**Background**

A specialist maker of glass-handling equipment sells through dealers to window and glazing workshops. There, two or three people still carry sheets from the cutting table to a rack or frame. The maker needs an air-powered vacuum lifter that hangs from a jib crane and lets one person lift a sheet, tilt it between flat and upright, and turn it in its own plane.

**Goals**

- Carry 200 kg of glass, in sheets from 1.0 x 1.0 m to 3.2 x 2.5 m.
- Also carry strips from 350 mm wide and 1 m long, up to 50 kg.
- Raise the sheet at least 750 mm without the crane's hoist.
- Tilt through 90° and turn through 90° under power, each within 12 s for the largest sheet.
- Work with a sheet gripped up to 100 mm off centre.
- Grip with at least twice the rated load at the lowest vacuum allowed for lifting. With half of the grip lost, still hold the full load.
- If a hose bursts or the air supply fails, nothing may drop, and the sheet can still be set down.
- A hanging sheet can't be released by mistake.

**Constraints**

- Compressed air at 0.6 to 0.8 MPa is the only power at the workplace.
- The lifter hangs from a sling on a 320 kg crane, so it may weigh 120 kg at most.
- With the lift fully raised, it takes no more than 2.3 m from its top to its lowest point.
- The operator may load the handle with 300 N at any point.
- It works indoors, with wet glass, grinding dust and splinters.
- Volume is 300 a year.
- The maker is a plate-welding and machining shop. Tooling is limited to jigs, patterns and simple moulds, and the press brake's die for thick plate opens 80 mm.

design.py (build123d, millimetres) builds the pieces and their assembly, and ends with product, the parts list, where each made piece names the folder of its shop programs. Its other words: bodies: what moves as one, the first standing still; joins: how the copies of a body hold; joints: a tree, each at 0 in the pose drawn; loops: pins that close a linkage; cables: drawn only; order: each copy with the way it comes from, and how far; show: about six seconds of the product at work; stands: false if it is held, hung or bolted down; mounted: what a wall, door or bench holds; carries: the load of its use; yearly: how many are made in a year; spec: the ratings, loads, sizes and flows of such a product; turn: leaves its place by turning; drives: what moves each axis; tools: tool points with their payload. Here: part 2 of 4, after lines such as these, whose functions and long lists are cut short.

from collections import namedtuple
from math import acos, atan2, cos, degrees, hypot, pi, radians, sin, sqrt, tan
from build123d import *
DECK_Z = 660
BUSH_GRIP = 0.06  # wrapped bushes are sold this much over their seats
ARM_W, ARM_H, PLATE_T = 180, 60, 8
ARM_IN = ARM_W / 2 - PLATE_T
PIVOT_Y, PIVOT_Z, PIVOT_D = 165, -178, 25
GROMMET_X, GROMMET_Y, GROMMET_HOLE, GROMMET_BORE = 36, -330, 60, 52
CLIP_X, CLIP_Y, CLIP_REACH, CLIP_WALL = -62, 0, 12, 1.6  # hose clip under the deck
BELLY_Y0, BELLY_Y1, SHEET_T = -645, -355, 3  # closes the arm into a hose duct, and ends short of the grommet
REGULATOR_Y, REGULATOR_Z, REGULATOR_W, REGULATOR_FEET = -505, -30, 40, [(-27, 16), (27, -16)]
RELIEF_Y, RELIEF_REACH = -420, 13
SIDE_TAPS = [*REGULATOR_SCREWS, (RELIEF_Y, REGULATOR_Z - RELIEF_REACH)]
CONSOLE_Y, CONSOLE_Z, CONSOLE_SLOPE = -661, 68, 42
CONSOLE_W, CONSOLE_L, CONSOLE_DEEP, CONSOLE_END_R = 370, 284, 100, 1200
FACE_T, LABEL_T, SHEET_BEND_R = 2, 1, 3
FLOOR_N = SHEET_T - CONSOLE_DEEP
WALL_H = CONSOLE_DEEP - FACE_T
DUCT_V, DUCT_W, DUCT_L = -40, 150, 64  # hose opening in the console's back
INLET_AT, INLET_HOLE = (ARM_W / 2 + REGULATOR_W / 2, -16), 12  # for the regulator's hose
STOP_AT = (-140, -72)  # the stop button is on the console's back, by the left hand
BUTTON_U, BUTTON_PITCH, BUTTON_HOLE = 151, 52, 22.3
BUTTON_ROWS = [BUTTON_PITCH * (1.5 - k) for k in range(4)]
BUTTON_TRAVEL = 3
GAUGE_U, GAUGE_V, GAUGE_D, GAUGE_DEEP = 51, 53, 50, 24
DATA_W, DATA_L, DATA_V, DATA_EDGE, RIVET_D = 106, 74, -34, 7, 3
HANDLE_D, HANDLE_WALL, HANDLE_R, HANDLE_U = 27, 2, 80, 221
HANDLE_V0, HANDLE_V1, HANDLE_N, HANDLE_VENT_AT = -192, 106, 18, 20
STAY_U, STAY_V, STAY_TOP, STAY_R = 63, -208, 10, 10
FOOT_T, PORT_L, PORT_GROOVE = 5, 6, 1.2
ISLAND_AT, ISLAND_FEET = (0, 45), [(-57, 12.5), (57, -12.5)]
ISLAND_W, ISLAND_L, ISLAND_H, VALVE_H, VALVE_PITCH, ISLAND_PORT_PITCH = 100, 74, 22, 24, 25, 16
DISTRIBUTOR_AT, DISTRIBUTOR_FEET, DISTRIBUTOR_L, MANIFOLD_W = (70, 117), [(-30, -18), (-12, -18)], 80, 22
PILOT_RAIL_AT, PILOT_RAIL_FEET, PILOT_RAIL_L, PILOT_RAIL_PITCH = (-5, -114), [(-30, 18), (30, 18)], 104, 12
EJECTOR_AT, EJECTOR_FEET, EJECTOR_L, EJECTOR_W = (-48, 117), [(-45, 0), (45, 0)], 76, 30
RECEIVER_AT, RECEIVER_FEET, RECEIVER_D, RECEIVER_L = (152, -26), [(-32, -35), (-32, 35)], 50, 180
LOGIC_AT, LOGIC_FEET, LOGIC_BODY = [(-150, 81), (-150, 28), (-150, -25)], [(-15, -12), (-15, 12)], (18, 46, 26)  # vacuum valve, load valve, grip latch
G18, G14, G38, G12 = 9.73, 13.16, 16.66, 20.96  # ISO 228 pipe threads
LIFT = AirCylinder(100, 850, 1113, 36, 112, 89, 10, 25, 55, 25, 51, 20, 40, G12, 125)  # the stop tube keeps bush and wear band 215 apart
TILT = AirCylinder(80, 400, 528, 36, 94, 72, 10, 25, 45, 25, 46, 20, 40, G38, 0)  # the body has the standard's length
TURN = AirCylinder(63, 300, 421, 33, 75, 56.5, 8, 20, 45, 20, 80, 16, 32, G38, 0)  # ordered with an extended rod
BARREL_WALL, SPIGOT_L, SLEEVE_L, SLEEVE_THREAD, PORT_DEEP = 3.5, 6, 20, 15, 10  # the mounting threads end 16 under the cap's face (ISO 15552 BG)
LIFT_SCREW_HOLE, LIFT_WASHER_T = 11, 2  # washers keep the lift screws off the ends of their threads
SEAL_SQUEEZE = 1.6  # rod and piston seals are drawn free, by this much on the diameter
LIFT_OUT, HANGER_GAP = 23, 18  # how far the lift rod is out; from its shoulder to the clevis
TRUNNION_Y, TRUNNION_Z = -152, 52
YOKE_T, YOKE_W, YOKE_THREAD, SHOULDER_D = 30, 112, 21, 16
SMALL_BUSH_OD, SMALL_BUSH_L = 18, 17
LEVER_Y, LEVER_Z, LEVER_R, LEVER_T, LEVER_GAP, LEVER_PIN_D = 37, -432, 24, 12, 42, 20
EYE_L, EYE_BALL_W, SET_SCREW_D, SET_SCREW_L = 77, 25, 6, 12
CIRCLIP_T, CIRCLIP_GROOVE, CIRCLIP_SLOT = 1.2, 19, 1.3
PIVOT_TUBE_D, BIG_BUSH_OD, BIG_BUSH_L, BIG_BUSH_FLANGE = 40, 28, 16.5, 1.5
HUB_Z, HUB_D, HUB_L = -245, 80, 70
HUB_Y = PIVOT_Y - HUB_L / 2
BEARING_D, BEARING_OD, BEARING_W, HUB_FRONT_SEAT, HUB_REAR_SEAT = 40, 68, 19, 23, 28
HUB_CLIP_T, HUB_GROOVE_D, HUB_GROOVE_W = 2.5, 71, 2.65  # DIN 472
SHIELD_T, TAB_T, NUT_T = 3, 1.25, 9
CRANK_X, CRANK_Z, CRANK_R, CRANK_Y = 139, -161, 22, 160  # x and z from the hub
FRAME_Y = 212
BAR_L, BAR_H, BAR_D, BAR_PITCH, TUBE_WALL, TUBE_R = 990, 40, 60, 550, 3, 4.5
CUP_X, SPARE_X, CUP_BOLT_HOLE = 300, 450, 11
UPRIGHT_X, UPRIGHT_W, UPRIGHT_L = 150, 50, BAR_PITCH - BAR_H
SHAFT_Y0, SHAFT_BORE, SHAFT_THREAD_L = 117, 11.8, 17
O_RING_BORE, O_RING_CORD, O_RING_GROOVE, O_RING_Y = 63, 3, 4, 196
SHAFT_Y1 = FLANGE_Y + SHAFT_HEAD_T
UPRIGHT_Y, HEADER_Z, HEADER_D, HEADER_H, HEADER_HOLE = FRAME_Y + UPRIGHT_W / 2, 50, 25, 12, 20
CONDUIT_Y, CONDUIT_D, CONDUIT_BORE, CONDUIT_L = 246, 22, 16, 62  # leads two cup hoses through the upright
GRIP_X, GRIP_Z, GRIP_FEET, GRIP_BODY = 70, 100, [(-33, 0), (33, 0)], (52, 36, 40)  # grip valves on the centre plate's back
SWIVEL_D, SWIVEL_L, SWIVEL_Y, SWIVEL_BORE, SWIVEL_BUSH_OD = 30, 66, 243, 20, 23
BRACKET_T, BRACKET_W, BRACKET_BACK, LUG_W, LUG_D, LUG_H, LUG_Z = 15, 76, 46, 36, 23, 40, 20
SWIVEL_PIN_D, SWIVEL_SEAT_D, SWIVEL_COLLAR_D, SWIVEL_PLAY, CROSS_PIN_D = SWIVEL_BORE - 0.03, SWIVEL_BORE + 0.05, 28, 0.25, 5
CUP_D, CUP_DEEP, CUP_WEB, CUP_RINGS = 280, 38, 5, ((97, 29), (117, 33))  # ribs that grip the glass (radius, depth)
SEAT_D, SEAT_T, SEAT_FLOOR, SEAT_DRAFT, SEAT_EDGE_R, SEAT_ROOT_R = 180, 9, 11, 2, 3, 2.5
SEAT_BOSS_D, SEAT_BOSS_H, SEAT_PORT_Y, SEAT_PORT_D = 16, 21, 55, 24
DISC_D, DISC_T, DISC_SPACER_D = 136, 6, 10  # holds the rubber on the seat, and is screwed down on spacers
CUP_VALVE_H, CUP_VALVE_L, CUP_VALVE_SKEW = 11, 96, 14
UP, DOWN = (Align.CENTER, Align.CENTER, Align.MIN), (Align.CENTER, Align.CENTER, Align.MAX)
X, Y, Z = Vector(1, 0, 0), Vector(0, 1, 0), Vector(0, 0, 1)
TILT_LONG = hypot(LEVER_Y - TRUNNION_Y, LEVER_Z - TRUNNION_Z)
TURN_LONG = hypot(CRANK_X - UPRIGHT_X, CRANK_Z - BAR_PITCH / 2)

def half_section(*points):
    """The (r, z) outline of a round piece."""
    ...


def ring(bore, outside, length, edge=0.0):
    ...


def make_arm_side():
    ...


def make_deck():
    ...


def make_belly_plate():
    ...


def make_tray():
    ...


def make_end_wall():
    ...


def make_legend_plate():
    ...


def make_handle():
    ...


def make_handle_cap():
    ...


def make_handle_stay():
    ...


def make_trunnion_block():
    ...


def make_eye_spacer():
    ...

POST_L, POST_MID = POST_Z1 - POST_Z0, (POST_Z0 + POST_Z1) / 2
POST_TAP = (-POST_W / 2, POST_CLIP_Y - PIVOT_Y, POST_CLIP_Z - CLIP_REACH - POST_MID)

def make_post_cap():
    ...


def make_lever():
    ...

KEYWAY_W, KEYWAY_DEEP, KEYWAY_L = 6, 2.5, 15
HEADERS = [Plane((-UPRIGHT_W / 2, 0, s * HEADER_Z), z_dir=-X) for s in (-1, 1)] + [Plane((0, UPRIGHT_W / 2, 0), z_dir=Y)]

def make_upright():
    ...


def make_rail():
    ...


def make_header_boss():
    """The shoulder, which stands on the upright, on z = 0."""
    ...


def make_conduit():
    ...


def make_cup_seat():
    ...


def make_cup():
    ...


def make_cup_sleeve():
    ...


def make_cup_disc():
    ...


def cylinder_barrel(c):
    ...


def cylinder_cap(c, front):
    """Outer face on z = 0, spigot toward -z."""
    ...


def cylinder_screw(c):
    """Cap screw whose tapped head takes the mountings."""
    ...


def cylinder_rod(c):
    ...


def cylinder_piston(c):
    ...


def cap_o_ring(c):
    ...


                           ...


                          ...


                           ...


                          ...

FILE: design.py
def make_tilt_rod(): return cylinder_rod(TILT)
def make_tilt_piston(): return cylinder_piston(TILT)
def make_tilt_wear_band(): return ring(TILT.bore - 5, TILT.bore - 0.1, 8)
def make_tilt_piston_seal(): return ring(TILT.bore - 12, TILT.bore + SEAL_SQUEEZE, 6, 1)
def make_turn_barrel(): return cylinder_barrel(TURN)
def make_turn_front_cap(): return cylinder_cap(TURN, True)
def make_turn_rear_cap(): return cylinder_cap(TURN, False)
def make_turn_cap_screw(): return cylinder_screw(TURN)
def make_turn_cap_seal(): return cap_o_ring(TURN)
def make_turn_rod_bush(): return ring(TURN.rod + 0.06, TURN.rod + 3, TURN.boss_l + 1)
def make_turn_rod_seal(): return ring(TURN.rod - SEAL_SQUEEZE, TURN.rod + 10, 9, 1)
def make_turn_rod(): return cylinder_rod(TURN)
def make_turn_piston(): return cylinder_piston(TURN)
def make_turn_wear_band(): return ring(TURN.bore - 5, TURN.bore - 0.1, 8)
def make_turn_piston_seal(): return ring(TURN.bore - 12, TURN.bore + SEAL_SQUEEZE, 6, 1)


# ---------------------------------------------------------------- bought rod fittings, bearings and fasteners
def hexagon(across, z=0):
    with BuildSketch(Plane.XY.offset(z)) as flats:
        RegularPolygon(across / 2, 6, major_radius=False)
    return flats.sketch


def hex_head(across, height):
    corner, edge = across / sqrt(3), across * 0.06
    with BuildPart() as head:
        extrude(hexagon(across), height)
        revolve(half_section((0, 0), (across / 2 - 0.1, 0), (corner + 0.1, edge), (corner + 0.1, height - edge), (across / 2 - 0.1, height), (0, height)), Axis.Z, mode=Mode.INTERSECT)
    return head.part


def shank(d, length):
    with BuildPart() as part:
        Cylinder(d / 2, length, align=DOWN)
        chamfer(part.edges().group_by(Axis.Z)[0], min(0.6, 0.12 * d))
    return part.part


def hex_bolt(d, length, across, height):
    with BuildPart() as bolt:
        add([hex_head(across, height), shank(d, length)])
    return bolt.part


def hex_nut(d, across, height, collar=0):
    with BuildPart() as nut:
        add(hex_head(across, height))
        if collar:
            with Locations((0, 0, height)):
                Cone(across / 2 - 0.5, across * 0.4, collar, align=UP)
        Hole(d / 2)
    return nut.part


def cap_screw(d, length, head, key):
    with BuildPart() as screw:
        Cylinder(head / 2, d, align=UP)
        chamfer(screw.edges().group_by(Axis.Z)[-1], d / 10)
        add(shank(d, length))
        extrude(hexagon(key, d), -0.55 * d, mode=Mode.SUBTRACT)
    return screw.part


def make_trunnion_screw():
    """ISO 7379, 16 mm shoulder, M12; the shoulder's end on z = 0."""
    length = 25
    with BuildPart() as screw:
        Cylinder((SHOULDER_D - 0.04) / 2, length, align=UP)
        with Locations((0, 0, length)):
            Cylinder(24 / 2, 11, align=UP)
        chamfer(screw.edges().group_by(Axis.Z)[-1], 1)
        add(shank(12, 18))
        extrude(hexagon(8, length + 11), -6, mode=Mode.SUBTRACT)
    return screw.part


def flanged_bush(bore, outside, length, flange, thick):
    """The flange's underside on z = 0."""
    with BuildPart() as bush:
        add(shank(outside + BUSH_GRIP, length - thick))
        Cylinder(flange / 2, thick, align=UP)
        Hole(bore / 2 + 0.02)
    return bush.part


def clevis(thread):
    """DIN 71752 fork; its pin lies along y on the origin, its shank toward -z."""
    side, length = 2 * thread, 4 * thread
    with BuildPart() as fork:
        with Locations((0, 0, 1.25 * thread)):
            Box(side, side, 3.75 * thread, align=DOWN)
        chamfer(fork.edges().filter_by(Axis.Y).group_by(Axis.Z)[-1], thread / 2)
        chamfer(fork.edges().filter_by(Axis.Z), 2)
        with Locations((0, 0, -length)):
            Cylinder(0.85 * thread, 1.5 * thread, align=UP)
            Cylinder(thread / 2, length - side, align=UP, mode=Mode.SUBTRACT)
        with Locations((0, 0, -side)):
            Box(2 * side, thread, 2 * side, align=UP, mode=Mode.SUBTRACT)
        with Locations(Plane.XZ):
            Hole(thread / 2)
    return fork.part


def clevis_pin(d):
    """Headed pin with a circlip groove; the head's underside on z = 0."""
    with BuildPart() as pin:
        add(shank(d - 0.05, 2 * d + 5))
        Cylinder(d / 2 + 3, 4, align=UP)
        chamfer(pin.edges().group_by(Axis.Z)[-1], 1)
        with BuildSketch(Plane.XZ), Locations((d / 2, -2 * d - 0.2)):
            Rectangle(d / 20, 0.05 * d + 0.3, align=(Align.CENTER, Align.MAX))
        revolve(axis=Axis.Z, mode=Mode.SUBTRACT)
    return pin.part


def circlip(groove, thick):
    with BuildPart() as clip:
        with BuildSketch():
            with Locations((0, -0.5)):
                Circle(groove / 2 + 2.1)
            with Locations((-3.6, groove / 2 + 1.3), (3.6, groove / 2 + 1.3)):
                Circle(2.2)
                Circle(1, mode=Mode.SUBTRACT)
            Circle(groove / 2, mode=Mode.SUBTRACT)
            Rectangle(2.4, groove, align=(Align.CENTER, Align.MIN), mode=Mode.SUBTRACT)
        extrude(amount=thick)
    return clip.part


def make_hub_circlip():
    with BuildPart() as clip:
        with BuildSketch():
            Circle(HUB_GROOVE_D / 2)
            with Locations((0, 1)):
                Circle(HUB_GROOVE_D / 2 - 5, mode=Mode.SUBTRACT)
            with Locations((-10, HUB_GROOVE_D / 2 - 6.5), (10, HUB_GROOVE_D / 2 - 6.5)):
                Circle(3.5)
                Circle(1.5, mode=Mode.SUBTRACT)
            Rectangle(14, HUB_GROOVE_D, align=(Align.CENTER, Align.MIN), mode=Mode.SUBTRACT)
        extrude(amount=HUB_CLIP_T)
    return clip.part


def clinch_stud(d, length):
    """Its head lies flush in the sheet's far face, on z = 0."""
    with BuildPart() as part:
        Cylinder(d / 2, length, align=UP)
        chamfer(part.edges().group_by(Axis.Z)[-1], 0.12 * d)
    return part.part


def make_hanger_clevis(): return clevis(LIFT.thread)
def make_hanger_pin(): return clevis_pin(LIFT.thread)
def make_crank_clevis(): return clevis(TURN.thread)
def make_crank_pin(): return clevis_pin(TURN.thread)
def make_circlip_20(): return circlip(CIRCLIP_GROOVE, CIRCLIP_T)
def make_circlip_16(): return circlip(15.2, 1)
def make_rod_nut_m20(): return hex_nut(20, 30, 10)
def make_rod_nut_m16(): return hex_nut(16, 24, 8)
def make_cup_nut(): return hex_nut(10, 16, 8.4, 3)
def make_cup_washer(): return ring(10.5, 20, 2)
def make_lift_washer(): return ring(10.5, 20, LIFT_WASHER_T)
def make_pivot_washer(): return ring(10.5, 34, 3)
def make_cup_bolt(): return hex_bolt(10, 75, 16, 6.4)
def make_pivot_bolt(): return hex_bolt(10, 20, 16, 6.4)
def make_flange_bolt(): return hex_bolt(8, 20, 13, 5.3)
def make_lift_screw(): return cap_screw(10, 25, 16, 8)
def make_yoke_screw(): return cap_screw(10, 45, 16, 8)
def make_block_screw(): return cap_screw(8, 25, 13, 6)
def make_bracket_screw(): return cap_screw(8, 30, 13, 6)
def make_floor_stud(): return clinch_stud(4, 15)
def make_floor_nut(): return hex_nut(4, 7, 3.2, 1.8)
def make_panel_stud(): return clinch_stud(5, 12)
def make_plate_stud(): return clinch_stud(4, 20)
def make_regulator_screw(): return cap_screw(5, 12, 8.5, 4)
def make_disc_spacer(): return ring(6.4, DISC_SPACER_D, CUP_WEB)
def make_clip_screw(): return cap_screw(5, 8, 8.5, 4)
def make_valve_screw(): return cap_screw(3, 30, 5.5, 2.5)
def make_lift_valve_screw(): return cap_screw(3, 40, 5.5, 2.5)
def make_pivot_bush(): return flanged_bush(PIVOT_D, BIG_BUSH_OD, BIG_BUSH_L, 35, BIG_BUSH_FLANGE)
def make_swivel_bush(): return flanged_bush(SWIVEL_BORE, SWIVEL_BUSH_OD, BIG_BUSH_L, 30, BIG_BUSH_FLANGE)
def make_trunnion_bush(): return flanged_bush(SHOULDER_D, SMALL_BUSH_OD, SMALL_BUSH_L, 24, 1)
def make_crank_bush(): return flanged_bush(SHOULDER_D, SMALL_BUSH_OD, LEVER_T, 24, 1)
def make_bearing_shield(): return ring(BEARING_D + 0.2, BEARING_OD - 1, SHIELD_T)


def button_screw(length):
    with BuildPart() as screw:
        with BuildSketch(Plane.XZ):
            with BuildLine():
                Polyline((1.9, 2.75), (0, 2.75), (0, 0), (4.75, 0), (4.75, 0.4))
                RadiusArc((4.75, 0.4), (1.9, 2.75), -5.5)
            make_face()
        revolve(axis=Axis.Z)
        add(shank(5, length))
        extrude(hexagon(3, 2.75), -2, mode=Mode.SUBTRACT)
    return screw.part


def make_panel_screw(): return button_screw(12)
def make_anchor_screw(): return button_screw(8)


CROSS_PIN_L = 35


def make_cross_pin():
    with BuildPart() as pin:
        Cylinder(CROSS_PIN_D / 2, CROSS_PIN_L, align=DOWN)
        chamfer(pin.edges().filter_by(GeomType.CIRCLE), 1, 0.5)
        Hole(CROSS_PIN_D / 2 - 1)
        with Locations((0, -CROSS_PIN_D / 2)):
            Box(0.6, CROSS_PIN_D, CROSS_PIN_L, align=DOWN, mode=Mode.SUBTRACT)
    return pin.part


def make_drain_plug():
    with BuildPart() as plug:
        add(shank(G14, 10))
        extrude(hexagon(7), -5, mode=Mode.SUBTRACT)
    return plug.part


def make_set_screw():
    with BuildPart() as screw:
        add(shank(SET_SCREW_D, SET_SCREW_L))
        extrude(hexagon(3), -4.7, mode=Mode.SUBTRACT)
    return screw.part


def make_disc_screw():
    with BuildPart() as screw:
        Cone(3, 13.44 / 2, 3.72, align=DOWN)
        add(shank(6, 20))
        extrude(hexagon(4), -2.6, mode=Mode.SUBTRACT)
    return screw.part


def make_rivet():
    with BuildPart() as rivet:
        grip, head, high = FACE_T + LABEL_T, 2.6, 1.8
        with BuildSketch(Plane.XZ):
            with BuildLine():
                RadiusArc((0, high), (head, 0), 2.8)
                Polyline((head, 0), (RIVET_D / 2, 0), (RIVET_D / 2, -grip), (head, -grip))
                RadiusArc((head, -grip), (0, -grip - high), 2.8)
                Line((0, -grip - high), (0, high))
            make_face()
        revolve(axis=Axis.Z)
    return rivet.part


def make_standoff():
    high = WALL_H - SHEET_T
    with BuildPart() as standoff:
        extrude(hexagon(8), high)
        with Locations((0, 0, 6), (0, 0, high - 6)):
            Cylinder(5 / 2, 12, mode=Mode.SUBTRACT)
    return standoff.part


def make_rod_eye():
    with BuildPart() as eye:
        Cylinder(23, 18, rotation=(90, 0, 0))
        fillet(eye.edges().filter_by(GeomType.CIRCLE), 2.7)
        with Locations((0, 0, -EYE_L)):
            Cylinder(13.75, EYE_L - 20, align=UP)
        extrude(hexagon(30, -EYE_L), 10)
        with Locations((0, 0, -EYE_L)):
            Cylinder(TILT.thread / 2, 33, align=UP, mode=Mode.SUBTRACT)
        Sphere(17.5, mode=Mode.SUBTRACT)
    return eye.part


def make_rod_eye_ball():
    with BuildPart() as ball:
        with BuildSketch():
            Circle(17.47)
            with Locations((LEVER_PIN_D / 2, 0)):
                Rectangle(20, EYE_BALL_W, align=(Align.MIN, Align.CENTER), mode=Mode.INTERSECT)
        revolve(axis=Axis.Y)
    return ball.part


RACE_ANGLE, ROLLER_LEAN, RACE_APEX, ROLLER_AT, ROLLERS = 13.86, 12.36, -114.3, 126.2, 22


def make_bearing_cup():
    slope, wide = tan(radians(RACE_ANGLE)), 14.5
    with BuildPart() as cup:
        Cylinder(BEARING_OD / 2, wide, align=UP)
        fillet(cup.edges().filter_by(GeomType.CIRCLE).sort_by(Axis.Z)[0], 1)
        Cone(0.04 - RACE_APEX * slope, 0.04 + (wide - RACE_APEX) * slope, wide, align=UP, mode=Mode.SUBTRACT)
    return cup.part


def make_bearing_cone():
    taper, slope = tan(radians(RACE_ANGLE - ROLLER_LEAN)), tan(radians(2 * ROLLER_LEAN - RACE_ANGLE))
    low, high, long = 2.5, 15.4, 12
    r_low, r_high = [(z - RACE_APEX) * slope + 0.3 for z in (low, high)]
    with BuildPart() as cone:
        revolve(half_section((BEARING_D / 2, 0), (r_low, 0), (r_low, low), (r_high, high + 0.6), (r_high + 2, high + 0.6),
                             (r_high + 2, BEARING_W), (BEARING_D / 2 + 1, BEARING_W), (BEARING_D / 2, BEARING_W - 1)), Axis.Z)
        with Locations(*[Rot(0, 0, 360 * k / ROLLERS) * Pos(0, 0, RACE_APEX) * Rot(0, ROLLER_LEAN, 0) * Pos(0, 0, ROLLER_AT) for k in range(ROLLERS)]):
            Cone((ROLLER_AT - long / 2) * taper, (ROLLER_AT + long / 2) * taper, long)
    return cone.part


def make_shaft_seal():
    with BuildPart() as seal:
        Torus((O_RING_BORE + O_RING_CORD) / 2, O_RING_CORD / 2)
    return seal.part


def make_lock_washer():
    with BuildPart() as washer:
        with BuildSketch():
            Circle(25)
            with PolarLocations(26.5, 13):
                Rectangle(6, 5)
            Circle(BEARING_D / 2 + 0.1, mode=Mode.SUBTRACT)
            with Locations((BEARING_D / 2, 0)):
                Rectangle(2 * KEYWAY_DEEP - 0.6, KEYWAY_W - 0.2)
        extrude(amount=TAB_T)
    return washer.part


def make_shaft_nut():
    with BuildPart() as nut:
        revolve(half_section((BEARING_D / 2, 0), (25, 0), (29, 2), (29, NUT_T - 0.5), (28.5, NUT_T), (BEARING_D / 2, NUT_T)), Axis.Z)
        with PolarLocations(29, 4, 45):
            Box(5, 6, 2 * NUT_T, mode=Mode.SUBTRACT)
    return nut.part


def make_tube_plug():
    with BuildPart() as plug:
        with BuildSketch():
            RectangleRounded(BAR_D, BAR_H, TUBE_R)
        extrude(amount=5)
        fillet(plug.faces().sort_by(Axis.Z)[-1].edges(), 2)
        for inset, z, deep, mode in ((1.2, 0, 17, Mode.ADD), *[(0, -3.5 * k, 1, Mode.ADD) for k in (1, 2, 3, 4)], (2.8, 0, 17, Mode.SUBTRACT)):
            with BuildSketch(Plane.XY.offset(z)):
                RectangleRounded(BAR_D - 2 * (TUBE_WALL + inset), BAR_H - 2 * (TUBE_WALL + inset), TUBE_R - TUBE_WALL)
            extrude(amount=-deep, mode=mode)
    return plug.part


def make_grommet():
    r, h = GROMMET_BORE / 2, GROMMET_HOLE / 2
    with BuildPart() as grommet:
        revolve(half_section((r, -PLATE_T - 1), (r + 2, -PLATE_T - 3), (h + 3, -PLATE_T - 3), (h + 3, -PLATE_T), (h, -PLATE_T), (h, 0), (h + 3, 0), (h + 3, 3), (r + 2, 3), (r, 1)), Axis.Z)
    return grommet.part


def make_inlet_grommet():
    with BuildPart() as grommet:
        with Locations((0, 0, 1), (0, 0, -SHEET_T - 1)):
            Cylinder(INLET_HOLE / 2 + 2, 2)
        fillet(grommet.edges().filter_by(GeomType.CIRCLE), 0.8)
        Cylinder(INLET_HOLE / 2, SHEET_T, align=DOWN)
        Hole(8 / 2)
    return grommet.part


def make_conduit_bush():
    """The flange's underside on z = 0."""
    with BuildPart() as bush:
        Cylinder(13, 4, align=UP)
        add(shank(CONDUIT_BORE, 12))
        Hole(13 / 2)
        fillet(bush.edges().group_by(Axis.Z)[-1], 2)
    return bush.part


def p_clip(hose, reach):
    outside = hose / 2 + CLIP_WALL
    with BuildPart() as clip:
        with BuildSketch(Plane.XZ):
            with Locations((reach, outside)):
                Circle(outside)
            with Locations((-5, 0)):
                Rectangle(reach + 5, 2, align=(Align.MIN, Align.MIN))
            with Locations((reach, outside)):
                Circle(hose / 2, mode=Mode.SUBTRACT)
        extrude(amount=5, both=True)
        Hole(5.3 / 2)
    return clip.part


def make_hose_clip(): return p_clip(8, CLIP_REACH)
def make_supply_clamp(): return p_clip(10, RELIEF_REACH)


def make_duct_edging():
    with BuildPart() as edging:
        for grow, z, high, mode in ((3, -1.5, SHEET_T + 3, Mode.ADD), (4, 0, SHEET_T, Mode.SUBTRACT), (0, 0, SHEET_T, Mode.ADD), (-1.5, -1.5, SHEET_T + 3, Mode.SUBTRACT)):
            with BuildSketch(Plane.XY.offset(z)):
                RectangleRounded(DUCT_W + 2 * grow, DUCT_L + 2 * grow, 10 + grow)
            extrude(amount=high, mode=mode)
    return edging.part


# ---------------------------------------------------------------- bought air parts
def push_in(at, way, tube, length=PORT_L):
    """A push-in socket that stands out of a face."""
    with BuildPart() as socket:
        with Locations(Plane(at, z_dir=way)):
            Cylinder(tube / 2 + 2.5, length - 1.5, align=UP)
            Cylinder(tube / 2 + 1.5, length, align=UP)
            Cylinder(tube / 2 + 0.05, length, align=UP, mode=Mode.SUBTRACT)
    return socket.part


Port = namedtuple("Port", "at way tube")  # the foot of a push-in socket on its unit


def sockets(ports):
    return [push_in(*port) for port in ports.values()]


def stud(thread, across, length=9, high=6):
    """Pipe thread toward -z under a hexagon, with a groove for its sealing ring."""
    with BuildPart() as part:
        add([hex_head(across, high), shank(thread, length)])
        add(ring(thread, thread + 3.4, PORT_GROOVE), mode=Mode.SUBTRACT)
    return part.part


def port_seal(thread):
    """Drawn free; it stands a fifth of its height out of the groove."""
    with BuildPart() as seal, Locations((0, 0, -PORT_GROOVE / 4)):
        add(ring(thread, thread + 2.4, 1.25 * PORT_GROOVE, 0.2))
    return seal.part


def make_port_seal_g14(): return port_seal(G14)
def make_port_seal_g38(): return port_seal(G38)
def make_port_seal_g12(): return port_seal(G12)


def feet(points, width, screw=4):
    """Lugs that stand out of a body of that width."""
    with BuildPart() as part:
        with BuildSketch():
            for u, v in points:
                along_u = abs(u) > width / 2
                with Locations((u * 0.75, v) if along_u else (u, v * 0.75)):
                    SlotCenterToCenter(abs(u if along_u else v) / 2, 2 * screw + 1, rotation=0 if along_u else 90)
            with Locations(*points):
                Circle((screw + 0.5) / 2, mode=Mode.SUBTRACT)
        extrude(amount=FOOT_T)
    return part.part


BANJO_Z, BANJO_L, BANJO_TAP = 16, 26, 11.5


def check_valve(thread, across, tube, *taps):
    """Pilot-operated check valve with a meter-out throttle, screwed straight into a cylinder's port; its banjo swivels, and is drawn pointing along x."""
    with BuildPart() as valve:
        add(stud(thread, across, PORT_DEEP))
        with Locations((0, 0, 4)):
            Cylinder(across / 2 - 1, 24, align=UP)
        for y, d in ((0, tube), *[(y, 4) for y in taps]):
            with Locations(Plane((0, y, BANJO_Z), z_dir=X)):
                Cylinder(d / 2 + 3.5, BANJO_L - PORT_L, align=UP)
            add(push_in((BANJO_L - PORT_L, y, BANJO_Z), X, d))
        Cylinder(2.5, 38, align=UP)
        with Locations((0, 0, 34)):
            Cylinder(6, 6, align=UP)  # needle knob
        with Locations((0, 0, BANJO_Z + 3)):
            Cylinder(tube / 2 - 1, 40, align=DOWN, mode=Mode.SUBTRACT)
        with Locations(Plane((0, 0, BANJO_Z), z_dir=X)):
            Cylinder(tube / 2 - 1.5, BANJO_L, align=UP, mode=Mode.SUBTRACT)
    return valve.part


def make_lift_check_valve(): return check_valve(G12, 26, 8, BANJO_TAP, -BANJO_TAP)
def make_tilt_check_valve(): return check_valve(G38, 21, 8, BANJO_TAP)
def make_turn_check_valve(): return check_valve(G38, 21, 6, BANJO_TAP)


def make_breather():
    with BuildPart() as breather:
        add(stud(G12, 24, PORT_DEEP, 5))
        with Locations((0, 0, 5)):
            Cone(10, 8, 9, align=UP)
            Cylinder(3, 14, align=UP)  # needle
    return breather.part


FITTING_L, CHECK_L, TEE_Z, TEE_L, UNION_Z, UNION_L = 18, 30, 14, 20, 16, 24


def straight_fitting(length):
    with BuildPart() as fitting:
        add(stud(G14, 17))
        with Locations((0, 0, 4)):
            Cylinder(7.5, length - PORT_L - 4, align=UP)
        add(push_in((0, 0, length - PORT_L), Z, 8))
        Hole(3)
    return fitting.part


def make_straight_fitting(): return straight_fitting(FITTING_L)
def make_reservoir_check_valve(): return straight_fitting(CHECK_L)  # its poppet isn't drawn


TEE_H, TEE_TAP_D = 22, 2.5  # gauge port where the two vacuum circuits part
SHAFT_TEE_PORTS = {"sense": Port((0, 0, TEE_H), Z, 4)}


def make_shaft_tee():
    with BuildPart() as tee:
        add(stud(G14, 17))
        Cylinder(6, TEE_H, align=UP)
        add(sockets(SHAFT_TEE_PORTS))
        with Locations(Plane((0, 0, TEE_Z), z_dir=X)):
            Cylinder(7, 2 * (TEE_L - PORT_L))
            Hole(3)
        for s in (1, -1):
            add(push_in((s * (TEE_L - PORT_L), 0, TEE_Z), X * s, 8))
        with Locations((0, 0, TEE_Z)):
            Cylinder(2.5, 40, align=DOWN, mode=Mode.SUBTRACT)
        Hole(TEE_TAP_D / 2)
    return tee.part


def make_union_spindle():
    with BuildPart() as spindle:
        add(stud(G14, 17))
        Cylinder(6, UNION_Z + 11, align=UP)
        with Locations((0, 0, UNION_Z + 9.1)):
            Cylinder(8, 2, align=UP)
        with Locations((0, 0, UNION_Z + 3)):
            Cylinder(3, 40, align=DOWN, mode=Mode.SUBTRACT)
        with Locations(Plane((0, 0, UNION_Z), z_dir=X)):
            Hole(2.5)
    return spindle.part


def make_union_body():
    """Its ball race and seals aren't drawn"""
    with BuildPart() as body:
        with Locations((0, 0, UNION_Z)):
            Cylinder(11, 18)
        with Locations(Plane((0, 0, UNION_Z), z_dir=X)):
            Cylinder(7.5, UNION_L - PORT_L, align=UP)
            add(push_in((0, 0, UNION_L - PORT_L), Z, 8))
            Cylinder(3, UNION_L, align=UP, mode=Mode.SUBTRACT)
        Hole(6.03)
        with Locations((0, 0, UNION_Z)):
            Cylinder(8.5, 7, mode=Mode.SUBTRACT)  # gallery
    return body.part


GRIP_W, GRIP_L, GRIP_H = GRIP_BODY
GRIP_PORTS = {"tank": Port((0, -GRIP_L / 2, UPRIGHT_Y - FRAME_Y - PLATE_T), -Y, 8), "pilot": Port((0, GRIP_L / 2, 34), Y, 4),
              **{s: Port((s * 17, -GRIP_L / 2, 32), -Y, 6) for s in (1, -1)}}
FILTER_NECK = Plane.XY.offset(GRIP_H)  # the bowl hangs down when the cups do


def make_grip_valve():
    with BuildPart() as body:
        Box(*GRIP_BODY, align=UP)
        add([feet(GRIP_FEET, GRIP_W), *sockets(GRIP_PORTS)])
        with Locations(Plane((0, GRIP_L / 2, 14), z_dir=Y)):
            Cone(7, 5, 14, align=UP)  # sintered vent
        with Locations(FILTER_NECK):
            Cylinder(12, 5, align=UP)  # thread for the bowl
            Cylinder(4, 12, align=UP)
    return body.part


def make_vacuum_filter_bowl():
    with BuildPart() as bowl, Locations(FILTER_NECK):
        Cylinder(14, 24, align=UP)
        fillet(bowl.edges().filter_by(GeomType.CIRCLE).sort_by(Axis.Z)[-1], 5)
        Cylinder(12, 20, align=UP, mode=Mode.SUBTRACT)
    return bowl.part


def make_vacuum_filter_element():
    with BuildPart() as element, Locations(FILTER_NECK.offset(5)):
        Cylinder(8, 13, align=UP)
        Cylinder(4, 11, align=UP, mode=Mode.SUBTRACT)
    return element.part


PILOT_TEE_PORTS = {s: Port((s * 7, 0, 16), X * s, 4) for s in (1, -1)}


def make_pilot_tee():
    """The mouth of the socket that it is plugged into on z = 0."""
    with BuildPart() as tee:
        Cylinder(4 / 2, PORT_L, align=DOWN)
        Cylinder(3.5, 16, align=UP)
        with Locations(Plane((0, 0, 16), z_dir=X)):
            Cylinder(5, 14)
        add(sockets(PILOT_TEE_PORTS))
    return tee.part


GAUGE_TEE_D, GAUGE_TEE_L, GAUGE_TEE_BRANCH = 10, 16, 7  # shares the sense hose between vacuum valve and gauge
GAUGE_TEE_PORTS = {"run": Port((0, 0, GAUGE_TEE_L), Z, 4), "branch": Port((GAUGE_TEE_BRANCH, 0, GAUGE_TEE_L / 2), X, 4)}


def make_gauge_tee():
    """The mouth of the socket that it is plugged into on z = 0."""
    with BuildPart() as tee:
        Cylinder(4 / 2, PORT_L, align=DOWN)
        Cylinder(GAUGE_TEE_D / 2, GAUGE_TEE_L, align=UP)
        with Locations(Plane((0, 0, GAUGE_TEE_L / 2), z_dir=X)):
            Cylinder(4.5, GAUGE_TEE_BRANCH, align=UP)
        add(sockets(GAUGE_TEE_PORTS))
        Hole(TEE_TAP_D / 2)
        with Locations(Plane((0, 0, GAUGE_TEE_L / 2), z_dir=X)):
            Cylinder(TEE_TAP_D / 2, GAUGE_TEE_BRANCH, align=UP, mode=Mode.SUBTRACT)
    return tee.part


CUP_VALVE_STEM, CUP_VALVE_BODY, CUP_EYE = 22, 60, 20

def make_cup_valve():
    """A banjo: it stays put while its bolt is screwed through it."""
    with BuildPart() as valve:
        Cylinder(CUP_EYE / 2, CUP_EYE, align=UP)
        with Locations(Plane((0, 0, CUP_VALVE_H), z_dir=X)):
            Cylinder(6.5, CUP_VALVE_BODY, align=UP)
        with BuildSketch(Plane((CUP_VALVE_STEM - 11, 0, CUP_VALVE_H), x_dir=Y, z_dir=X)):
            RegularPolygon(8.5, 6, major_radius=False)
        extrude(amount=24)
        with Locations((CUP_VALVE_STEM, 0, CUP_VALVE_H)):
            Cylinder(3, 18, align=UP)
            with Locations((0, 0, 16)):
                Cylinder(4.5, 2)  # keeps the handle on
        Hole(G14 / 2 + 0.05)
        with Locations((0, 0, PORT_GROOVE / 2), (0, 0, CUP_EYE - PORT_GROOVE / 2)):
            Cylinder(G14 / 2 + 1.7, PORT_GROOVE, mode=Mode.SUBTRACT)  # for the sealing rings
        with Locations((0, 0, CUP_VALVE_H)):
            Cylinder(8.5, 8, mode=Mode.SUBTRACT)  # gallery
        with Locations(Plane((0, 0, CUP_VALVE_H), z_dir=X)):
            Cylinder(3, CUP_VALVE_BODY, align=UP, mode=Mode.SUBTRACT)
    return valve.part


def make_banjo_bolt():
    with BuildPart() as bolt:
        Cylinder(9, 5, align=UP)
        chamfer(bolt.edges().group_by(Axis.Z)[-1], 1)
        add(shank(G14, CUP_EYE + 9))
        extrude(hexagon(6, 5), -6, mode=Mode.SUBTRACT)
        with Locations((0, 0, CUP_VALVE_H + 4 - CUP_EYE)):
            Cylinder(3.5, 40, align=DOWN, mode=Mode.SUBTRACT)
        with Locations(Plane((0, 0, CUP_VALVE_H - CUP_EYE), z_dir=X)):
            Hole(2.5)
    return bolt.part


def make_cup_valve_handle():
    with BuildPart() as handle:
        with Locations((CUP_VALVE_STEM, 0, CUP_VALVE_H + 11)):
            Cylinder(10, 8, align=UP)
            Box(24, 7, 15, align=UP)
            Cylinder(3.05, 7.1, align=UP, mode=Mode.SUBTRACT)
            with Locations((0, 0, 5)):
                Cylinder(4.6, 2.2, mode=Mode.SUBTRACT)
        fillet(handle.edges().filter_by(Axis.Y).group_by(Axis.Z)[-1], 5)
    return handle.part


def make_cup_coupler():
    with BuildPart() as coupler:
        with Locations(Plane((CUP_VALVE_BODY, 0, CUP_VALVE_H), z_dir=X)):
            Cylinder(7, CUP_VALVE_L - CUP_VALVE_BODY - PORT_L, align=UP)
            with Locations((0, 0, 8)):
                Cylinder(11, 14, align=UP)
            Hole(2)
        add(push_in((CUP_VALVE_L - PORT_L, 0, CUP_VALVE_H), X, 6))
    return coupler.part


BEZEL_H, BUTTON_NECK, BUTTON_PORT_N, BUTTON_BODY, STOP_BODY = 11, 14, -31, (30, 26, 28), (40, 34, 30)
BUTTON_PORTS, STOP_PORTS = [{name: Port((-body[0] / 2, s * body[1] / 4, BUTTON_PORT_N), -X, tube) for name, s in (("in", -1), ("out", 1))}
                            for body, tube in ((BUTTON_BODY, 4), (STOP_BODY, 8))]


def make_button_bezel():
    with BuildPart() as bezel:
        Cylinder(15, BEZEL_H, align=UP)
        chamfer(bezel.edges().group_by(Axis.Z)[-1], 1.5)
        Cylinder(11, BUTTON_NECK, align=DOWN)
        with Locations((0, 0, 2)):
            Cylinder(11.5, BEZEL_H, align=UP, mode=Mode.SUBTRACT)
        Hole(5)
    return bezel.part


def make_button_cap():
    with BuildPart() as cap:
        with Locations((0, 0, 6)):
            Cylinder(11.3, 9, align=UP)
            fillet(cap.edges().group_by(Axis.Z)[-1], 2)
            Cylinder(4.8, 6 + BUTTON_NECK, align=DOWN)
    return cap.part


def make_selector_knob():
    with BuildPart() as knob:
        add(make_button_cap())
        with BuildSketch(Plane.XY.offset(13)):
            SlotOverall(26, 8, rotation=45)
        extrude(amount=13)
        fillet(knob.faces().sort_by(Axis.Z)[-1].edges(), 2)
    return knob.part


def make_stop_button():
    with BuildPart() as button:
        add(make_button_cap())
        with Locations((0, 0, 15)):
            Cylinder(9, 4, align=UP)
        with Locations((0, 0, 19)):
            Cylinder(20, 11, align=UP)
        fillet(button.edges().group_by(Axis.Z)[-1], 8)
    return button.part


# hinged guard round the release button's bezel
GUARD_D, GUARD_H, GUARD_W, GUARD_LUG_W, GUARD_PIN_Y, GUARD_PIN_Z = 37, 8, 28, 14, 22, 12


def make_guard_ring():
    """Clips round a button's bezel; the hinge pin is moulded on."""
    with BuildPart() as guard:
        add(ring(30, GUARD_D, GUARD_H))
        with Locations((0, GUARD_PIN_Y - 1.5, 0)):
            Box(GUARD_LUG_W, 9, GUARD_PIN_Z + 3, align=UP)
        with Locations((0, GUARD_PIN_Y + 3.8, 0)):
            Box(GUARD_LUG_W, 3.6, GUARD_PIN_Z, align=UP)  # heel that stops the lifted flap before it can tip over
        with Locations(Plane((0, GUARD_PIN_Y, GUARD_PIN_Z), z_dir=X)):
            Cylinder(1.5, 24)
    return guard.part


def make_guard_flap():
    """As it lies when shut: its lip rests on the ring, and its lid stands clear of the button."""
    with BuildPart() as flap:
        with Locations((0, 3, GUARD_H)):
            Box(GUARD_W, 44, 12, align=UP)
        fillet(flap.edges().filter_by(Axis.X).group_by(Axis.Z)[-1].sort_by(Axis.Y)[0], 2)
        with Locations((0, 5.5, GUARD_H)):
            Box(GUARD_W, 43, 10, align=UP, mode=Mode.SUBTRACT)
        with Locations(*[(s * 10, GUARD_PIN_Y, GUARD_PIN_Z - 3) for s in (1, -1)]):
            Box(5, 6, 10, align=UP)  # hinge ears
        with Locations(Plane((0, GUARD_PIN_Y, GUARD_PIN_Z), z_dir=X)):
            Cylinder(1.6, GUARD_W, mode=Mode.SUBTRACT)
    return flap.part


def panel_valve(body, ports):
    """3/2: supply and outlet on one side, the exhaust's silencer on the other."""
    with BuildPart() as valve:
        with Locations((0, 0, -FACE_T)):
            Cylinder(14, BUTTON_NECK, align=DOWN)  # ring nut
            Cylinder(11, BUTTON_NECK - FACE_T - LABEL_T, align=DOWN, mode=Mode.SUBTRACT)
            Cylinder(5, BUTTON_NECK - FACE_T - LABEL_T + BUTTON_TRAVEL, align=DOWN, mode=Mode.SUBTRACT)
        with Locations((0, 0, -FACE_T - BUTTON_NECK)):
            Box(*body, align=DOWN)
        add(sockets(ports))
        tube = ports["in"].tube
        with Locations(Plane((body[0] / 2, 0, BUTTON_PORT_N), z_dir=X)):
            Cone(tube, 0.7 * tube, 2 * tube, align=UP)
    return valve.part


def make_button_valve(): return panel_valve(BUTTON_BODY, BUTTON_PORTS)
def make_stop_valve(): return panel_valve(STOP_BODY, STOP_PORTS)


GAUGE_STEM, CLAMP_T, ELBOW_Z, ELBOW_L = 13, 1.5, -17, 14


def make_gauge_case():
    with BuildPart() as case:
        Cylinder(GAUGE_D / 2 + 3, 4, align=UP)
        fillet(case.edges().group_by(Axis.Z)[-1], 2)
        Cylinder(GAUGE_D / 2, GAUGE_DEEP, align=DOWN)
        Cylinder(GAUGE_D / 2 - 2, 4, align=UP, mode=Mode.SUBTRACT)
        Cylinder(0.8, 2.6, align=UP)  # the pointer's spindle
        with Locations((0, 0, -GAUGE_DEEP)):
            Cylinder(G18 / 2, GAUGE_STEM, align=DOWN)
    return case.part


def make_gauge_dial():
    with BuildPart() as dial:
        with BuildSketch():
            Circle(GAUGE_D / 2 - 2)
            Circle(1, mode=Mode.SUBTRACT)
            with PolarLocations(GAUGE_D / 2 - 6, 11, -45, 270, endpoint=True):
                Rectangle(4, 0.6, mode=Mode.SUBTRACT)
        extrude(amount=1)
    return dial.part


def make_gauge_pointer():
    with BuildPart() as pointer:
        with BuildSketch(Plane.XY.offset(1)):
            Circle(2)
            Polygon((-6, -1), (17, -0.2), (17, 0.2), (-6, 1), align=None)
            Circle(0.79, mode=Mode.SUBTRACT)
        extrude(amount=1)
    return pointer.part


def make_gauge_clamp():
    span, deep = GAUGE_D + 8, GAUGE_DEEP - FACE_T + 2 + CLAMP_T
    with BuildPart() as clamp:
        Box(14, span, deep, align=DOWN)
        fillet(clamp.edges().filter_by(Axis.X).group_by(Axis.Z)[0], 2 * CLAMP_T)
        Box(14, span - 2 * CLAMP_T, deep - CLAMP_T, align=DOWN, mode=Mode.SUBTRACT)
        Hole(5)
    return clamp.part


def make_gauge_elbow():
    with BuildPart() as elbow:
        extrude(hexagon(14), -11)
        Cylinder(5.5, 5 - ELBOW_Z, align=DOWN)
        add(push_in((0, 3, ELBOW_Z), Y, 4, ELBOW_L - 3))
        Cylinder(G18 / 2, 10.5, align=DOWN, mode=Mode.SUBTRACT)
    return elbow.part


# the lower row of outlets works the cylinders; the upper row, tapped off the same galleries, opens the opposite check valves
ISLAND_PORTS = {
    **{name: Port((ISLAND_PORT_PITCH * (k - 2.5), -ISLAND_L / 2, 7), -Y, tube)
       for k, (name, tube) in enumerate((("turn rear", 6), ("turn front", 6), ("tilt front", 8), ("tilt rear", 8), ("lift pilot", 4), ("lift", 8)))},
    **{f"{name} pilot": Port((ISLAND_PORT_PITCH * (k - 2), -ISLAND_L / 2, 17), -Y, 4) for k, name in enumerate(("turn rear", "turn front", "tilt front", "tilt rear"))},
    **{name: Port((s * ISLAND_W / 2, s * 15, ISLAND_H / 2), X * s, 8) for name, s in (("in", -1), ("on", 1))}}
VALVE_PORTS = {s: Port((s * ISLAND_W / 2, 0, VALVE_H / 2), X * s, 4) for s in (1, -1)}
VALVE_SCREWS, THROTTLE_T = [(-12, -6), (12, 6)], 10
ISLAND_TAPS = [(u, v + k * VALVE_PITCH) for k in (-1, 0, 1) for u, v in VALVE_SCREWS]


def make_valve_base():
    with BuildPart() as base:
        Box(ISLAND_W, ISLAND_L, ISLAND_H, align=UP)
        add([feet(ISLAND_FEET, ISLAND_W), *sockets(ISLAND_PORTS)])
        with Locations(*[(u, v, ISLAND_H) for u, v in ISLAND_TAPS]):
            Cylinder(3 / 2, 8, align=DOWN, mode=Mode.SUBTRACT)
        with Locations(*[Plane((u, ISLAND_L / 2, ISLAND_H / 2), z_dir=Y) for u in (-38, -20)]):
            Cone(7, 5, 16, align=UP)  # exhaust silencers
    return base.part


def make_lift_throttle():
    with BuildPart() as plate:
        Box(ISLAND_W - 40, VALVE_PITCH - 3, THROTTLE_T, align=UP)
        with Locations(*VALVE_SCREWS):
            Hole(3.4 / 2)
        with Locations(Plane((0, 1.5 - VALVE_PITCH / 2, THROTTLE_T / 2), z_dir=-Y)):
            Cylinder(2, 6, align=UP)
            with Locations((0, 0, 6)):
                Cylinder(4, 6, align=UP)  # needle knob
    return plate.part


def make_motion_valve():
    with BuildPart() as valve:
        Box(ISLAND_W - 40, VALVE_PITCH - 3, VALVE_H, align=UP)
        with Locations((0, 0, 1)):
            Box(ISLAND_W, VALVE_PITCH - 7, VALVE_H - 3, align=UP)  # pilot caps
        with Locations(*VALVE_SCREWS):
            Hole(3.4 / 2)
        add(sockets(VALVE_PORTS))
    return valve.part


REGULATOR_PORTS = {name: Port((s * REGULATOR_W / 2, 0, REGULATOR_W / 2), X * s, tube) for name, s, tube in (("in", 1, 10), ("out", -1, 8))}


def make_regulator():
    w = REGULATOR_W
    with BuildPart() as body:
        Box(w, w, w, align=UP)
        add([feet(REGULATOR_FEET, w, 5), *sockets(REGULATOR_PORTS)])
        with Locations(Plane((0, w / 2, w / 2), z_dir=Y)):
            Cone(17, 14, 22, align=UP)
            with Locations((0, 0, 22)):
                Cylinder(16, 24, align=UP)  # setting knob
        with Locations(Plane((0, -w / 2, w / 2), z_dir=-Y)):
            Cylinder(14.5, 6, align=UP)  # thread for the bowl
            Cylinder(4, 16, align=UP)
    return body.part


def make_regulator_bowl():
    with BuildPart() as bowl:
        with Locations(Plane((0, -REGULATOR_W / 2, REGULATOR_W / 2), z_dir=-Y)):
            Cylinder(17, 46, align=UP)
            fillet(bowl.edges().sort_by(Axis.Y)[0], 10)
            Cylinder(4, 54, align=UP)
            Cylinder(14.5, 36, align=UP, mode=Mode.SUBTRACT)
    return bowl.part


def make_regulator_element():
    with BuildPart() as element:
        with Locations(Plane((0, -REGULATOR_W / 2 - 6, REGULATOR_W / 2), z_dir=-Y)):
            Cylinder(8, 22, align=UP)
            Cylinder(4, 19, align=UP, mode=Mode.SUBTRACT)
    return element.part


DISTRIBUTOR_PORTS = {"in": Port((8, -MANIFOLD_W / 2, MANIFOLD_W / 2), -Y, 8), "receiver": Port((DISTRIBUTOR_L / 2, 0, MANIFOLD_W / 2), X, 8),
                     "ejector": Port((-25, 0, MANIFOLD_W), Z, 8), "gauge": Port((8, 0, MANIFOLD_W), Z, 4)}
PILOT_RAIL_PORTS = {"in": Port((PILOT_RAIL_L / 2, 0, MANIFOLD_W / 2), X, 8), **{k: Port((PILOT_RAIL_PITCH * (k - 3.5), 0, MANIFOLD_W), Z, 4) for k in range(8)}}
EJECTOR_PORTS = {"air": Port((29, 0, EJECTOR_W), Z, 8), "vacuum": Port((-22, -EJECTOR_W / 2, EJECTOR_W / 2), -Y, 8)}
RECEIVER_Z, RECEIVER_CHECK_L = RECEIVER_D / 2 + 1, 14
RECEIVER_PORTS = {"in": Port((0, RECEIVER_L / 2 + RECEIVER_CHECK_L, RECEIVER_Z), Y, 8),
                  "out": Port((-RECEIVER_Z, -56, RECEIVER_Z), -X, 8), "alarm": Port((-RECEIVER_Z, 60, RECEIVER_Z), -X, 4)}


def logic_ports(*names):
    return {name: Port((LOGIC_BODY[0] / 2, 11 * ((len(names) - 1) / 2 - k), LOGIC_BODY[2] / 2), X, 4) for k, name in enumerate(names)}


SENSING_PORTS, LATCH_PORTS = logic_ports("sense", "in", "out"), logic_ports("grip", "release", "out", "in")


def block(size, foot_points, ports):
    with BuildPart() as unit:
        Box(*size, align=UP)
        add([feet(foot_points, size[0]), *sockets(ports)])
    return unit.part


def make_distributor(): return block((DISTRIBUTOR_L, MANIFOLD_W, MANIFOLD_W), DISTRIBUTOR_FEET, DISTRIBUTOR_PORTS)
def make_pilot_rail(): return block((PILOT_RAIL_L, MANIFOLD_W, MANIFOLD_W), PILOT_RAIL_FEET, PILOT_RAIL_PORTS)
def make_ejector(): return block((EJECTOR_L, EJECTOR_W, EJECTOR_W), EJECTOR_FEET, EJECTOR_PORTS)
def make_grip_latch(): return block(LOGIC_BODY, LOGIC_FEET, LATCH_PORTS)


EXHAUST, EXHAUST_L = Plane((0, LOGIC_BODY[1] / 2, LOGIC_BODY[2] / 2), z_dir=Y), 7
WHISTLE_ORIFICE_D, WHISTLE_ORIFICE_L = 0.3, 1  # spares the receiver's air for setting the load down


def make_sensing_valve():
    with BuildPart() as valve:
        add(block(LOGIC_BODY, LOGIC_FEET, SENSING_PORTS))
        with Locations((0, 0, LOGIC_BODY[2])):
            Cylinder(8, 5, align=UP)  # diaphragm
            Cylinder(3, 12, align=UP)  # sets the switching pressure
        with Locations(EXHAUST):
            Cylinder(G18 / 2, EXHAUST_L + 2, align=DOWN, mode=Mode.SUBTRACT)
    return valve.part


def make_whistle():
    with BuildPart() as whistle:
        with Locations(EXHAUST):
            Cylinder(6, 20, align=UP)
            Cylinder(G18 / 2, EXHAUST_L, align=DOWN)
            with Locations((0, 0, 3)):
                Cylinder(4, 15, align=UP, mode=Mode.SUBTRACT)
                Cylinder(WHISTLE_ORIFICE_D / 2, WHISTLE_ORIFICE_L, align=DOWN, mode=Mode.SUBTRACT)
                with Locations((0, 0, -WHISTLE_ORIFICE_L)):
                    Cylinder(1, EXHAUST_L + 3, align=DOWN, mode=Mode.SUBTRACT)
        with Locations(EXHAUST.origin + (0, 10, -2)):
            Box(12, 4, 5, align=DOWN, mode=Mode.SUBTRACT)  # mouth
    return whistle.part


def make_ejector_silencer():
    with BuildPart() as silencer:
        with Locations((10, 0, EJECTOR_W)):
            Box(18, 18, 18, align=UP)
        with Locations(Plane((1, 0, EJECTOR_W + 9), z_dir=-X)):
            Cylinder(8, 25, align=UP)
    return silencer.part


SAFETY_PORT, SAFETY_THREAD_L = Plane((-RECEIVER_Z - 5, -18, RECEIVER_Z), z_dir=-X), 7


def make_safety_valve():
    """Its spring and poppet aren't drawn"""
    with BuildPart() as valve, Locations(SAFETY_PORT):
        add([hex_head(13, 5), shank(G18, SAFETY_THREAD_L)])
        Cylinder(5.5, 17, align=UP)
        Cylinder(1.5, 21, align=UP)
        with Locations((0, 0, 21)):
            Cylinder(5, 3, align=UP)  # pulled to try the valve, or to empty the receiver
        with Locations(Plane((0, 0, 10), z_dir=X)):
            Hole(1.5)
    return valve.part


def make_receiver():
    with BuildPart() as receiver:
        with Locations(Plane((0, 0, RECEIVER_Z), z_dir=Y)):
            Cylinder(RECEIVER_D / 2, RECEIVER_L)
            fillet(receiver.edges().filter_by(GeomType.CIRCLE), 10)
            with Locations((0, 0, RECEIVER_L / 2)):
                Cylinder(8.5, RECEIVER_CHECK_L, align=UP)  # check valve
        for port in (RECEIVER_PORTS["out"], RECEIVER_PORTS["alarm"]):
            with Locations(Plane(port.at, z_dir=X)):
                Cylinder(port.tube / 2 + 3, 2.5, align=UP)
        with Locations(SAFETY_PORT):
            Cylinder(8, SAFETY_THREAD_L + 3, align=DOWN)
        with BuildSketch(), Locations(*[(u / 4, v) for u, v in RECEIVER_FEET]):
            Rectangle(RECEIVER_D / 2, 9)
        extrude(amount=FOOT_T)
        add([feet(RECEIVER_FEET, RECEIVER_D), *sockets(RECEIVER_PORTS)])
        with Locations(Plane((0, 0, RECEIVER_Z), z_dir=Y)):
            Cylinder(RECEIVER_D / 2 - 2, RECEIVER_L - 14, mode=Mode.SUBTRACT)
        with Locations(Plane(RECEIVER_PORTS["out"].at, z_dir=X)):
            Cylinder(3, 6, align=UP, mode=Mode.SUBTRACT)
        with Locations(SAFETY_PORT):
            Cylinder(G18 / 2, SAFETY_THREAD_L + 3, align=DOWN, mode=Mode.SUBTRACT)
    return receiver.part


# ---------------------------------------------------------------- where things stand
def at(origin, z_dir=Z, x_dir=None):
    return Plane(origin, x_dir=x_dir, z_dir=z_dir).location


def spot(place, *xyz):
    return (place * Pos(*xyz)).position


def way(place, direction):
    return (place * Pos(direction)).position - place.position


SIDES = (1, -1)
CORNERS = [(i, j) for i in SIDES for j in SIDES]
ARM = Pos(0, 0, DECK_Z)
CONSOLE = ARM * Pos(0, CONSOLE_Y, CONSOLE_Z) * Rot(CONSOLE_SLOPE, 0, 0)
FRAME = ARM * Pos(0, 0, HUB_Z)
LIFT_AT = ARM * Pos(0, 0, LIFT.body)
HANGER = LIFT_AT * Pos(0, 0, LIFT.reach + LIFT_OUT + HANGER_GAP + 4 * LIFT.thread)
TILT_WAY = Vector(0, LEVER_Y - TRUNNION_Y, LEVER_Z - TRUNNION_Z).normalized()
TRUNNION = ARM * at((0, TRUNNION_Y, TRUNNION_Z), TILT_WAY, (0, TILT_WAY.Z, -TILT_WAY.Y))
TILT_AT, EYE = TRUNNION * Pos(0, 0, -YOKE_T / 2), TRUNNION * Pos(0, 0, TILT_LONG)
TURN_WAY = Vector(CRANK_X - UPRIGHT_X, 0, CRANK_Z - BAR_PITCH / 2).normalized()
SWIVEL = FRAME * at((UPRIGHT_X, CRANK_Y, BAR_PITCH / 2), TURN_WAY, (TURN_WAY.Z, 0, -TURN_WAY.X))
TURN_AT, FORK = SWIVEL * Pos(0, 0, -LUG_Z), SWIVEL * Pos(0, 0, TURN_LONG)
CUPS = [FRAME * at((i * CUP_X, FRAME_Y + BAR_D + SEAT_FLOOR, j * BAR_PITCH / 2), -Y, X * -j) for i, j in CORNERS]
CUP_VALVES = [cup * Pos(0, SEAT_PORT_Y, SEAT_BOSS_H) * Rot(0, 0, 90 - i * j * CUP_VALVE_SKEW) for cup, (i, j) in zip(CUPS, CORNERS)]
BUTTONS = {(s, k): CONSOLE * Pos(s * BUTTON_U, v) * Rot(0, 0, 90 - 90 * s) for s in SIDES for k, v in enumerate(BUTTON_ROWS)}
GREEN, RED, SELECTOR = [(1, 1), (1, 2), (1, 3)], [(1, 0), (-1, 1), (-1, 2), (-1, 3)], (-1, 0)
GUARD_AT = BUTTONS[RED[0]] * Pos(0, 0, LABEL_T)  # on the release button
GUARD_HINGE = GUARD_AT * Pos(0, GUARD_PIN_Y, GUARD_PIN_Z)
STOP = CONSOLE * at((*STOP_AT, LABEL_T - CONSOLE_DEEP), -Z, -X)
REGULATOR = ARM * at((ARM_W / 2, REGULATOR_Y, REGULATOR_Z), X, Y)
SUPPLY_CLAMP = ARM * at((ARM_W / 2, *SIDE_TAPS[-1]), X, Z)
HOSE_CLIPS = [ARM * at((CLIP_X - CLIP_REACH, CLIP_Y, -PLATE_T), -Z, X), ARM * Pos(0, PIVOT_Y, POST_MID) * at(POST_TAP, -X, Z)]
GAUGES = [CONSOLE * Pos(s * GAUGE_U, GAUGE_V, FACE_T) for s in SIDES]
ELBOWS = [gauge * Pos(0, 0, -GAUGE_DEEP - 2 - CLAMP_T) * Rot(0, 0, -140 * s) for s, gauge in zip(SIDES, GAUGES)]
FLOOR = CONSOLE * Pos(0, 0, FLOOR_N)
STATIONS = [FLOOR * Pos(*ISLAND_AT) * Pos(0, k * VALVE_PITCH, ISLAND_H + raised) for k, raised in ((-1, THROTTLE_T), (0, 0), (1, 0))]  # lift, tilt, turn
FRONT_CONE_Y, REAR_CUP_Y = HUB_Y + HUB_FRONT_SEAT - BEARING_W, HUB_Y + HUB_L - HUB_REAR_SEAT


def caps(place, c):
    """The outer faces of the front and rear cap."""
    return [place, place * Pos(0, 0, -c.body) * Rot(180, 0, 0)]


def cap_screws(place, c):
    return [cap * Pos(i * c.pitch / 2, j * c.pitch / 2, -SLEEVE_L - 1) for cap in caps(place, c) for i, j in CORNERS]


def cap_seals(place, c):
    return [cap * Pos(0, 0, -c.cap - SPIGOT_L / 2) for cap in caps(place, c)]


def piston_at(place, c, out, z=0):
    return place * Pos(0, 0, c.cap + SPIGOT_L - c.body + out + z)


def port(place, c, rear, outlet):
    """A cylinder port, with x along the outlet of the valve in it."""
    return place * at((c.width / 2, 0, c.cap / 2 - c.body if rear else -c.cap / 2), X, outlet)


LIFT_PORT = port(LIFT_AT, LIFT, False, -Z)
TILT_PORTS = [port(TILT_AT, TILT, False, -Z), port(TILT_AT, TILT, True, (0, -0.6, 0.8))]
TURN_PORTS = [port(TURN_AT, TURN, False, Z), port(TURN_AT, TURN, True, Z)]
UPRIGHTS = [FRAME * at((s * UPRIGHT_X, UPRIGHT_Y, 0), Z * s, X * s) for s in SIDES]
INLET_BOSSES, OUTLET_BOSSES = [[FRAME * at((s * (UPRIGHT_X - UPRIGHT_W / 2), UPRIGHT_Y, z), X * -s) for s in SIDES] for z in (-HEADER_Z, HEADER_Z)]
DRAIN_BOSSES = [upright * HEADERS[-1].location for upright in UPRIGHTS]
RESERVOIR_INLETS, RESERVOIR_OUTLETS, DRAINS = [[boss * Pos(0, 0, HEADER_H) for boss in bosses] for bosses in (INLET_BOSSES, OUTLET_BOSSES, DRAIN_BOSSES)]
GRIP_VALVES = [FRAME * at((s * GRIP_X, FRAME_Y + PLATE_T, GRIP_Z), Y, -X) for s in SIDES]
PILOT_TEE = GRIP_VALVES[0] * at(Vector(GRIP_PORTS["pilot"].at) + Y * PORT_L, Y, -X)
GAUGE_TEE = FLOOR * Pos(*LOGIC_AT[0]) * at(Vector(SENSING_PORTS["sense"].at) + X * PORT_L, X, Z)
SHAFT_INLET, SHAFT_OUTLET = FRAME * at((0, SHAFT_Y0, 0), -Y, -X), FRAME * at((0, SHAFT_Y1, 0), Y, X)
SWIVEL_PIN = SWIVEL * at((0, BRACKET_BACK, 0), Y, X)

if __name__ == "__main__":
    arm_side, end_wall, handle_cap, handle_stay, legend_plate = make_arm_side(), make_end_wall(), make_handle_cap(), make_handle_stay(), make_legend_plate()
    trunnion_block, eye_spacer, post_cap, lever = make_trunnion_block(), make_eye_spacer(), make_post_cap(), make_lever()
    upright, rail, header_boss, cup_seat, cup, cup_disc = make_upright(), make_rail(), make_header_boss(), make_cup_seat(), make_cup(), make_cup_disc()
    lift_cap_screw, tilt_cap_screw, turn_cap_screw = make_lift_cap_screw(), make_tilt_cap_screw(), make_turn_cap_screw()
    lift_cap_seal, tilt_cap_seal, turn_cap_seal = make_lift_cap_seal(), make_tilt_cap_seal(), make_turn_cap_seal()
    rod_nut, circlip_20, hub_circlip, cup_sleeve, disc_spacer = make_rod_nut_m20(), make_circlip_20(), make_hub_circlip(), make_cup_sleeve(), make_disc_spacer()
    trunnion_bush, swivel_bush, pivot_bush = make_trunnion_bush(), make_swivel_bush(), make_pivot_bush()
    lift_screw, lift_washer, yoke_screw, block_screw, bracket_screw = make_lift_screw(), make_lift_washer(), make_yoke_screw(), make_block_screw(), make_bracket_screw()
    trunnion_screw, pivot_washer, pivot_bolt, flange_bolt = make_trunnion_screw(), make_pivot_washer(), make_pivot_bolt(), make_flange_bolt()
    bearing_cup, bearing_cone, tube_plug, set_screw = make_bearing_cup(), make_bearing_cone(), make_tube_plug(), make_set_screw()
    cup_bolt, cup_washer, cup_nut, disc_screw = make_cup_bolt(), make_cup_washer(), make_cup_nut(), make_disc_screw()
    cup_valve, cup_valve_handle, cup_coupler, banjo_bolt = make_cup_valve(), make_cup_valve_handle(), make_cup_coupler(), make_banjo_bolt()
    tilt_check_valve, turn_check_valve, outlet_fitting = make_tilt_check_valve(), make_turn_check_valve(), make_straight_fitting()
    conduit, conduit_bush, drain_plug, reservoir_check_valve = make_conduit(), make_conduit_bush(), make_drain_plug(), make_reservoir_check_valve()
    grip_valve, filter_bowl, filter_element, sensing_valve = make_grip_valve(), make_vacuum_filter_bowl(), make_vacuum_filter_element(), make_sensing_valve()
    hose_clip, clip_screw, regulator_screw, anchor_screw = make_hose_clip(), make_clip_screw(), make_regulator_screw(), make_anchor_screw()
    port_seal_g14, port_seal_g38 = make_port_seal_g14(), make_port_seal_g38()
    button_bezel, button_cap, button_valve, motion_valve = make_button_bezel(), make_button_cap(), make_button_valve(), make_motion_valve()
    gauge_case, gauge_dial, gauge_pointer, gauge_clamp, gauge_elbow = make_gauge_case(), make_gauge_dial(), make_gauge_pointer(), make_gauge_clamp(), make_gauge_elbow()
    standoff, panel_screw, panel_stud, valve_screw, rivet = make_standoff(), make_panel_screw(), make_panel_stud(), make_valve_screw(), make_rivet()
    floor_stud, floor_nut, plate_stud, lift_valve_screw = make_floor_stud(), make_floor_nut(), make_plate_stud(), make_lift_valve_screw()
    assembly = Compound(children=[
        *[ARM * at((x, 0, 0), X, Y) * arm_side for x in (ARM_IN, -ARM_W / 2)],  # Arm side
        ARM * make_deck(),  # Deck-1
        ARM * Pos(0, (BELLY_Y0 + BELLY_Y1) / 2, -ARM_H) * make_belly_plate(),  # Belly plate-1
        CONSOLE * Pos(0, 0, -CONSOLE_DEEP) * make_tray(),  # Console tray-1
        *[CONSOLE * Rot(0, 0, a) * Pos(0, CONSOLE_L / 2 - CONSOLE_END_R, -CONSOLE_DEEP) * end_wall for a in (0, 180)],  # End wall
        *[CONSOLE * at((s * STAY_U - PLATE_T / 2, 0, 0), X, Y) * handle_stay for s in SIDES],  # Handle stay
        CONSOLE * Pos(0, 0, HANDLE_N) * make_handle(),  # Handle-1
        *[CONSOLE * at((s * HANDLE_U, HANDLE_V1, HANDLE_N), Y) * handle_cap for s in SIDES],  # Handle cap
        ARM * Pos(GROMMET_X, GROMMET_Y) * make_grommet(),  # Grommet-1
        *[place * hose_clip for place in HOSE_CLIPS],  # Hose clip
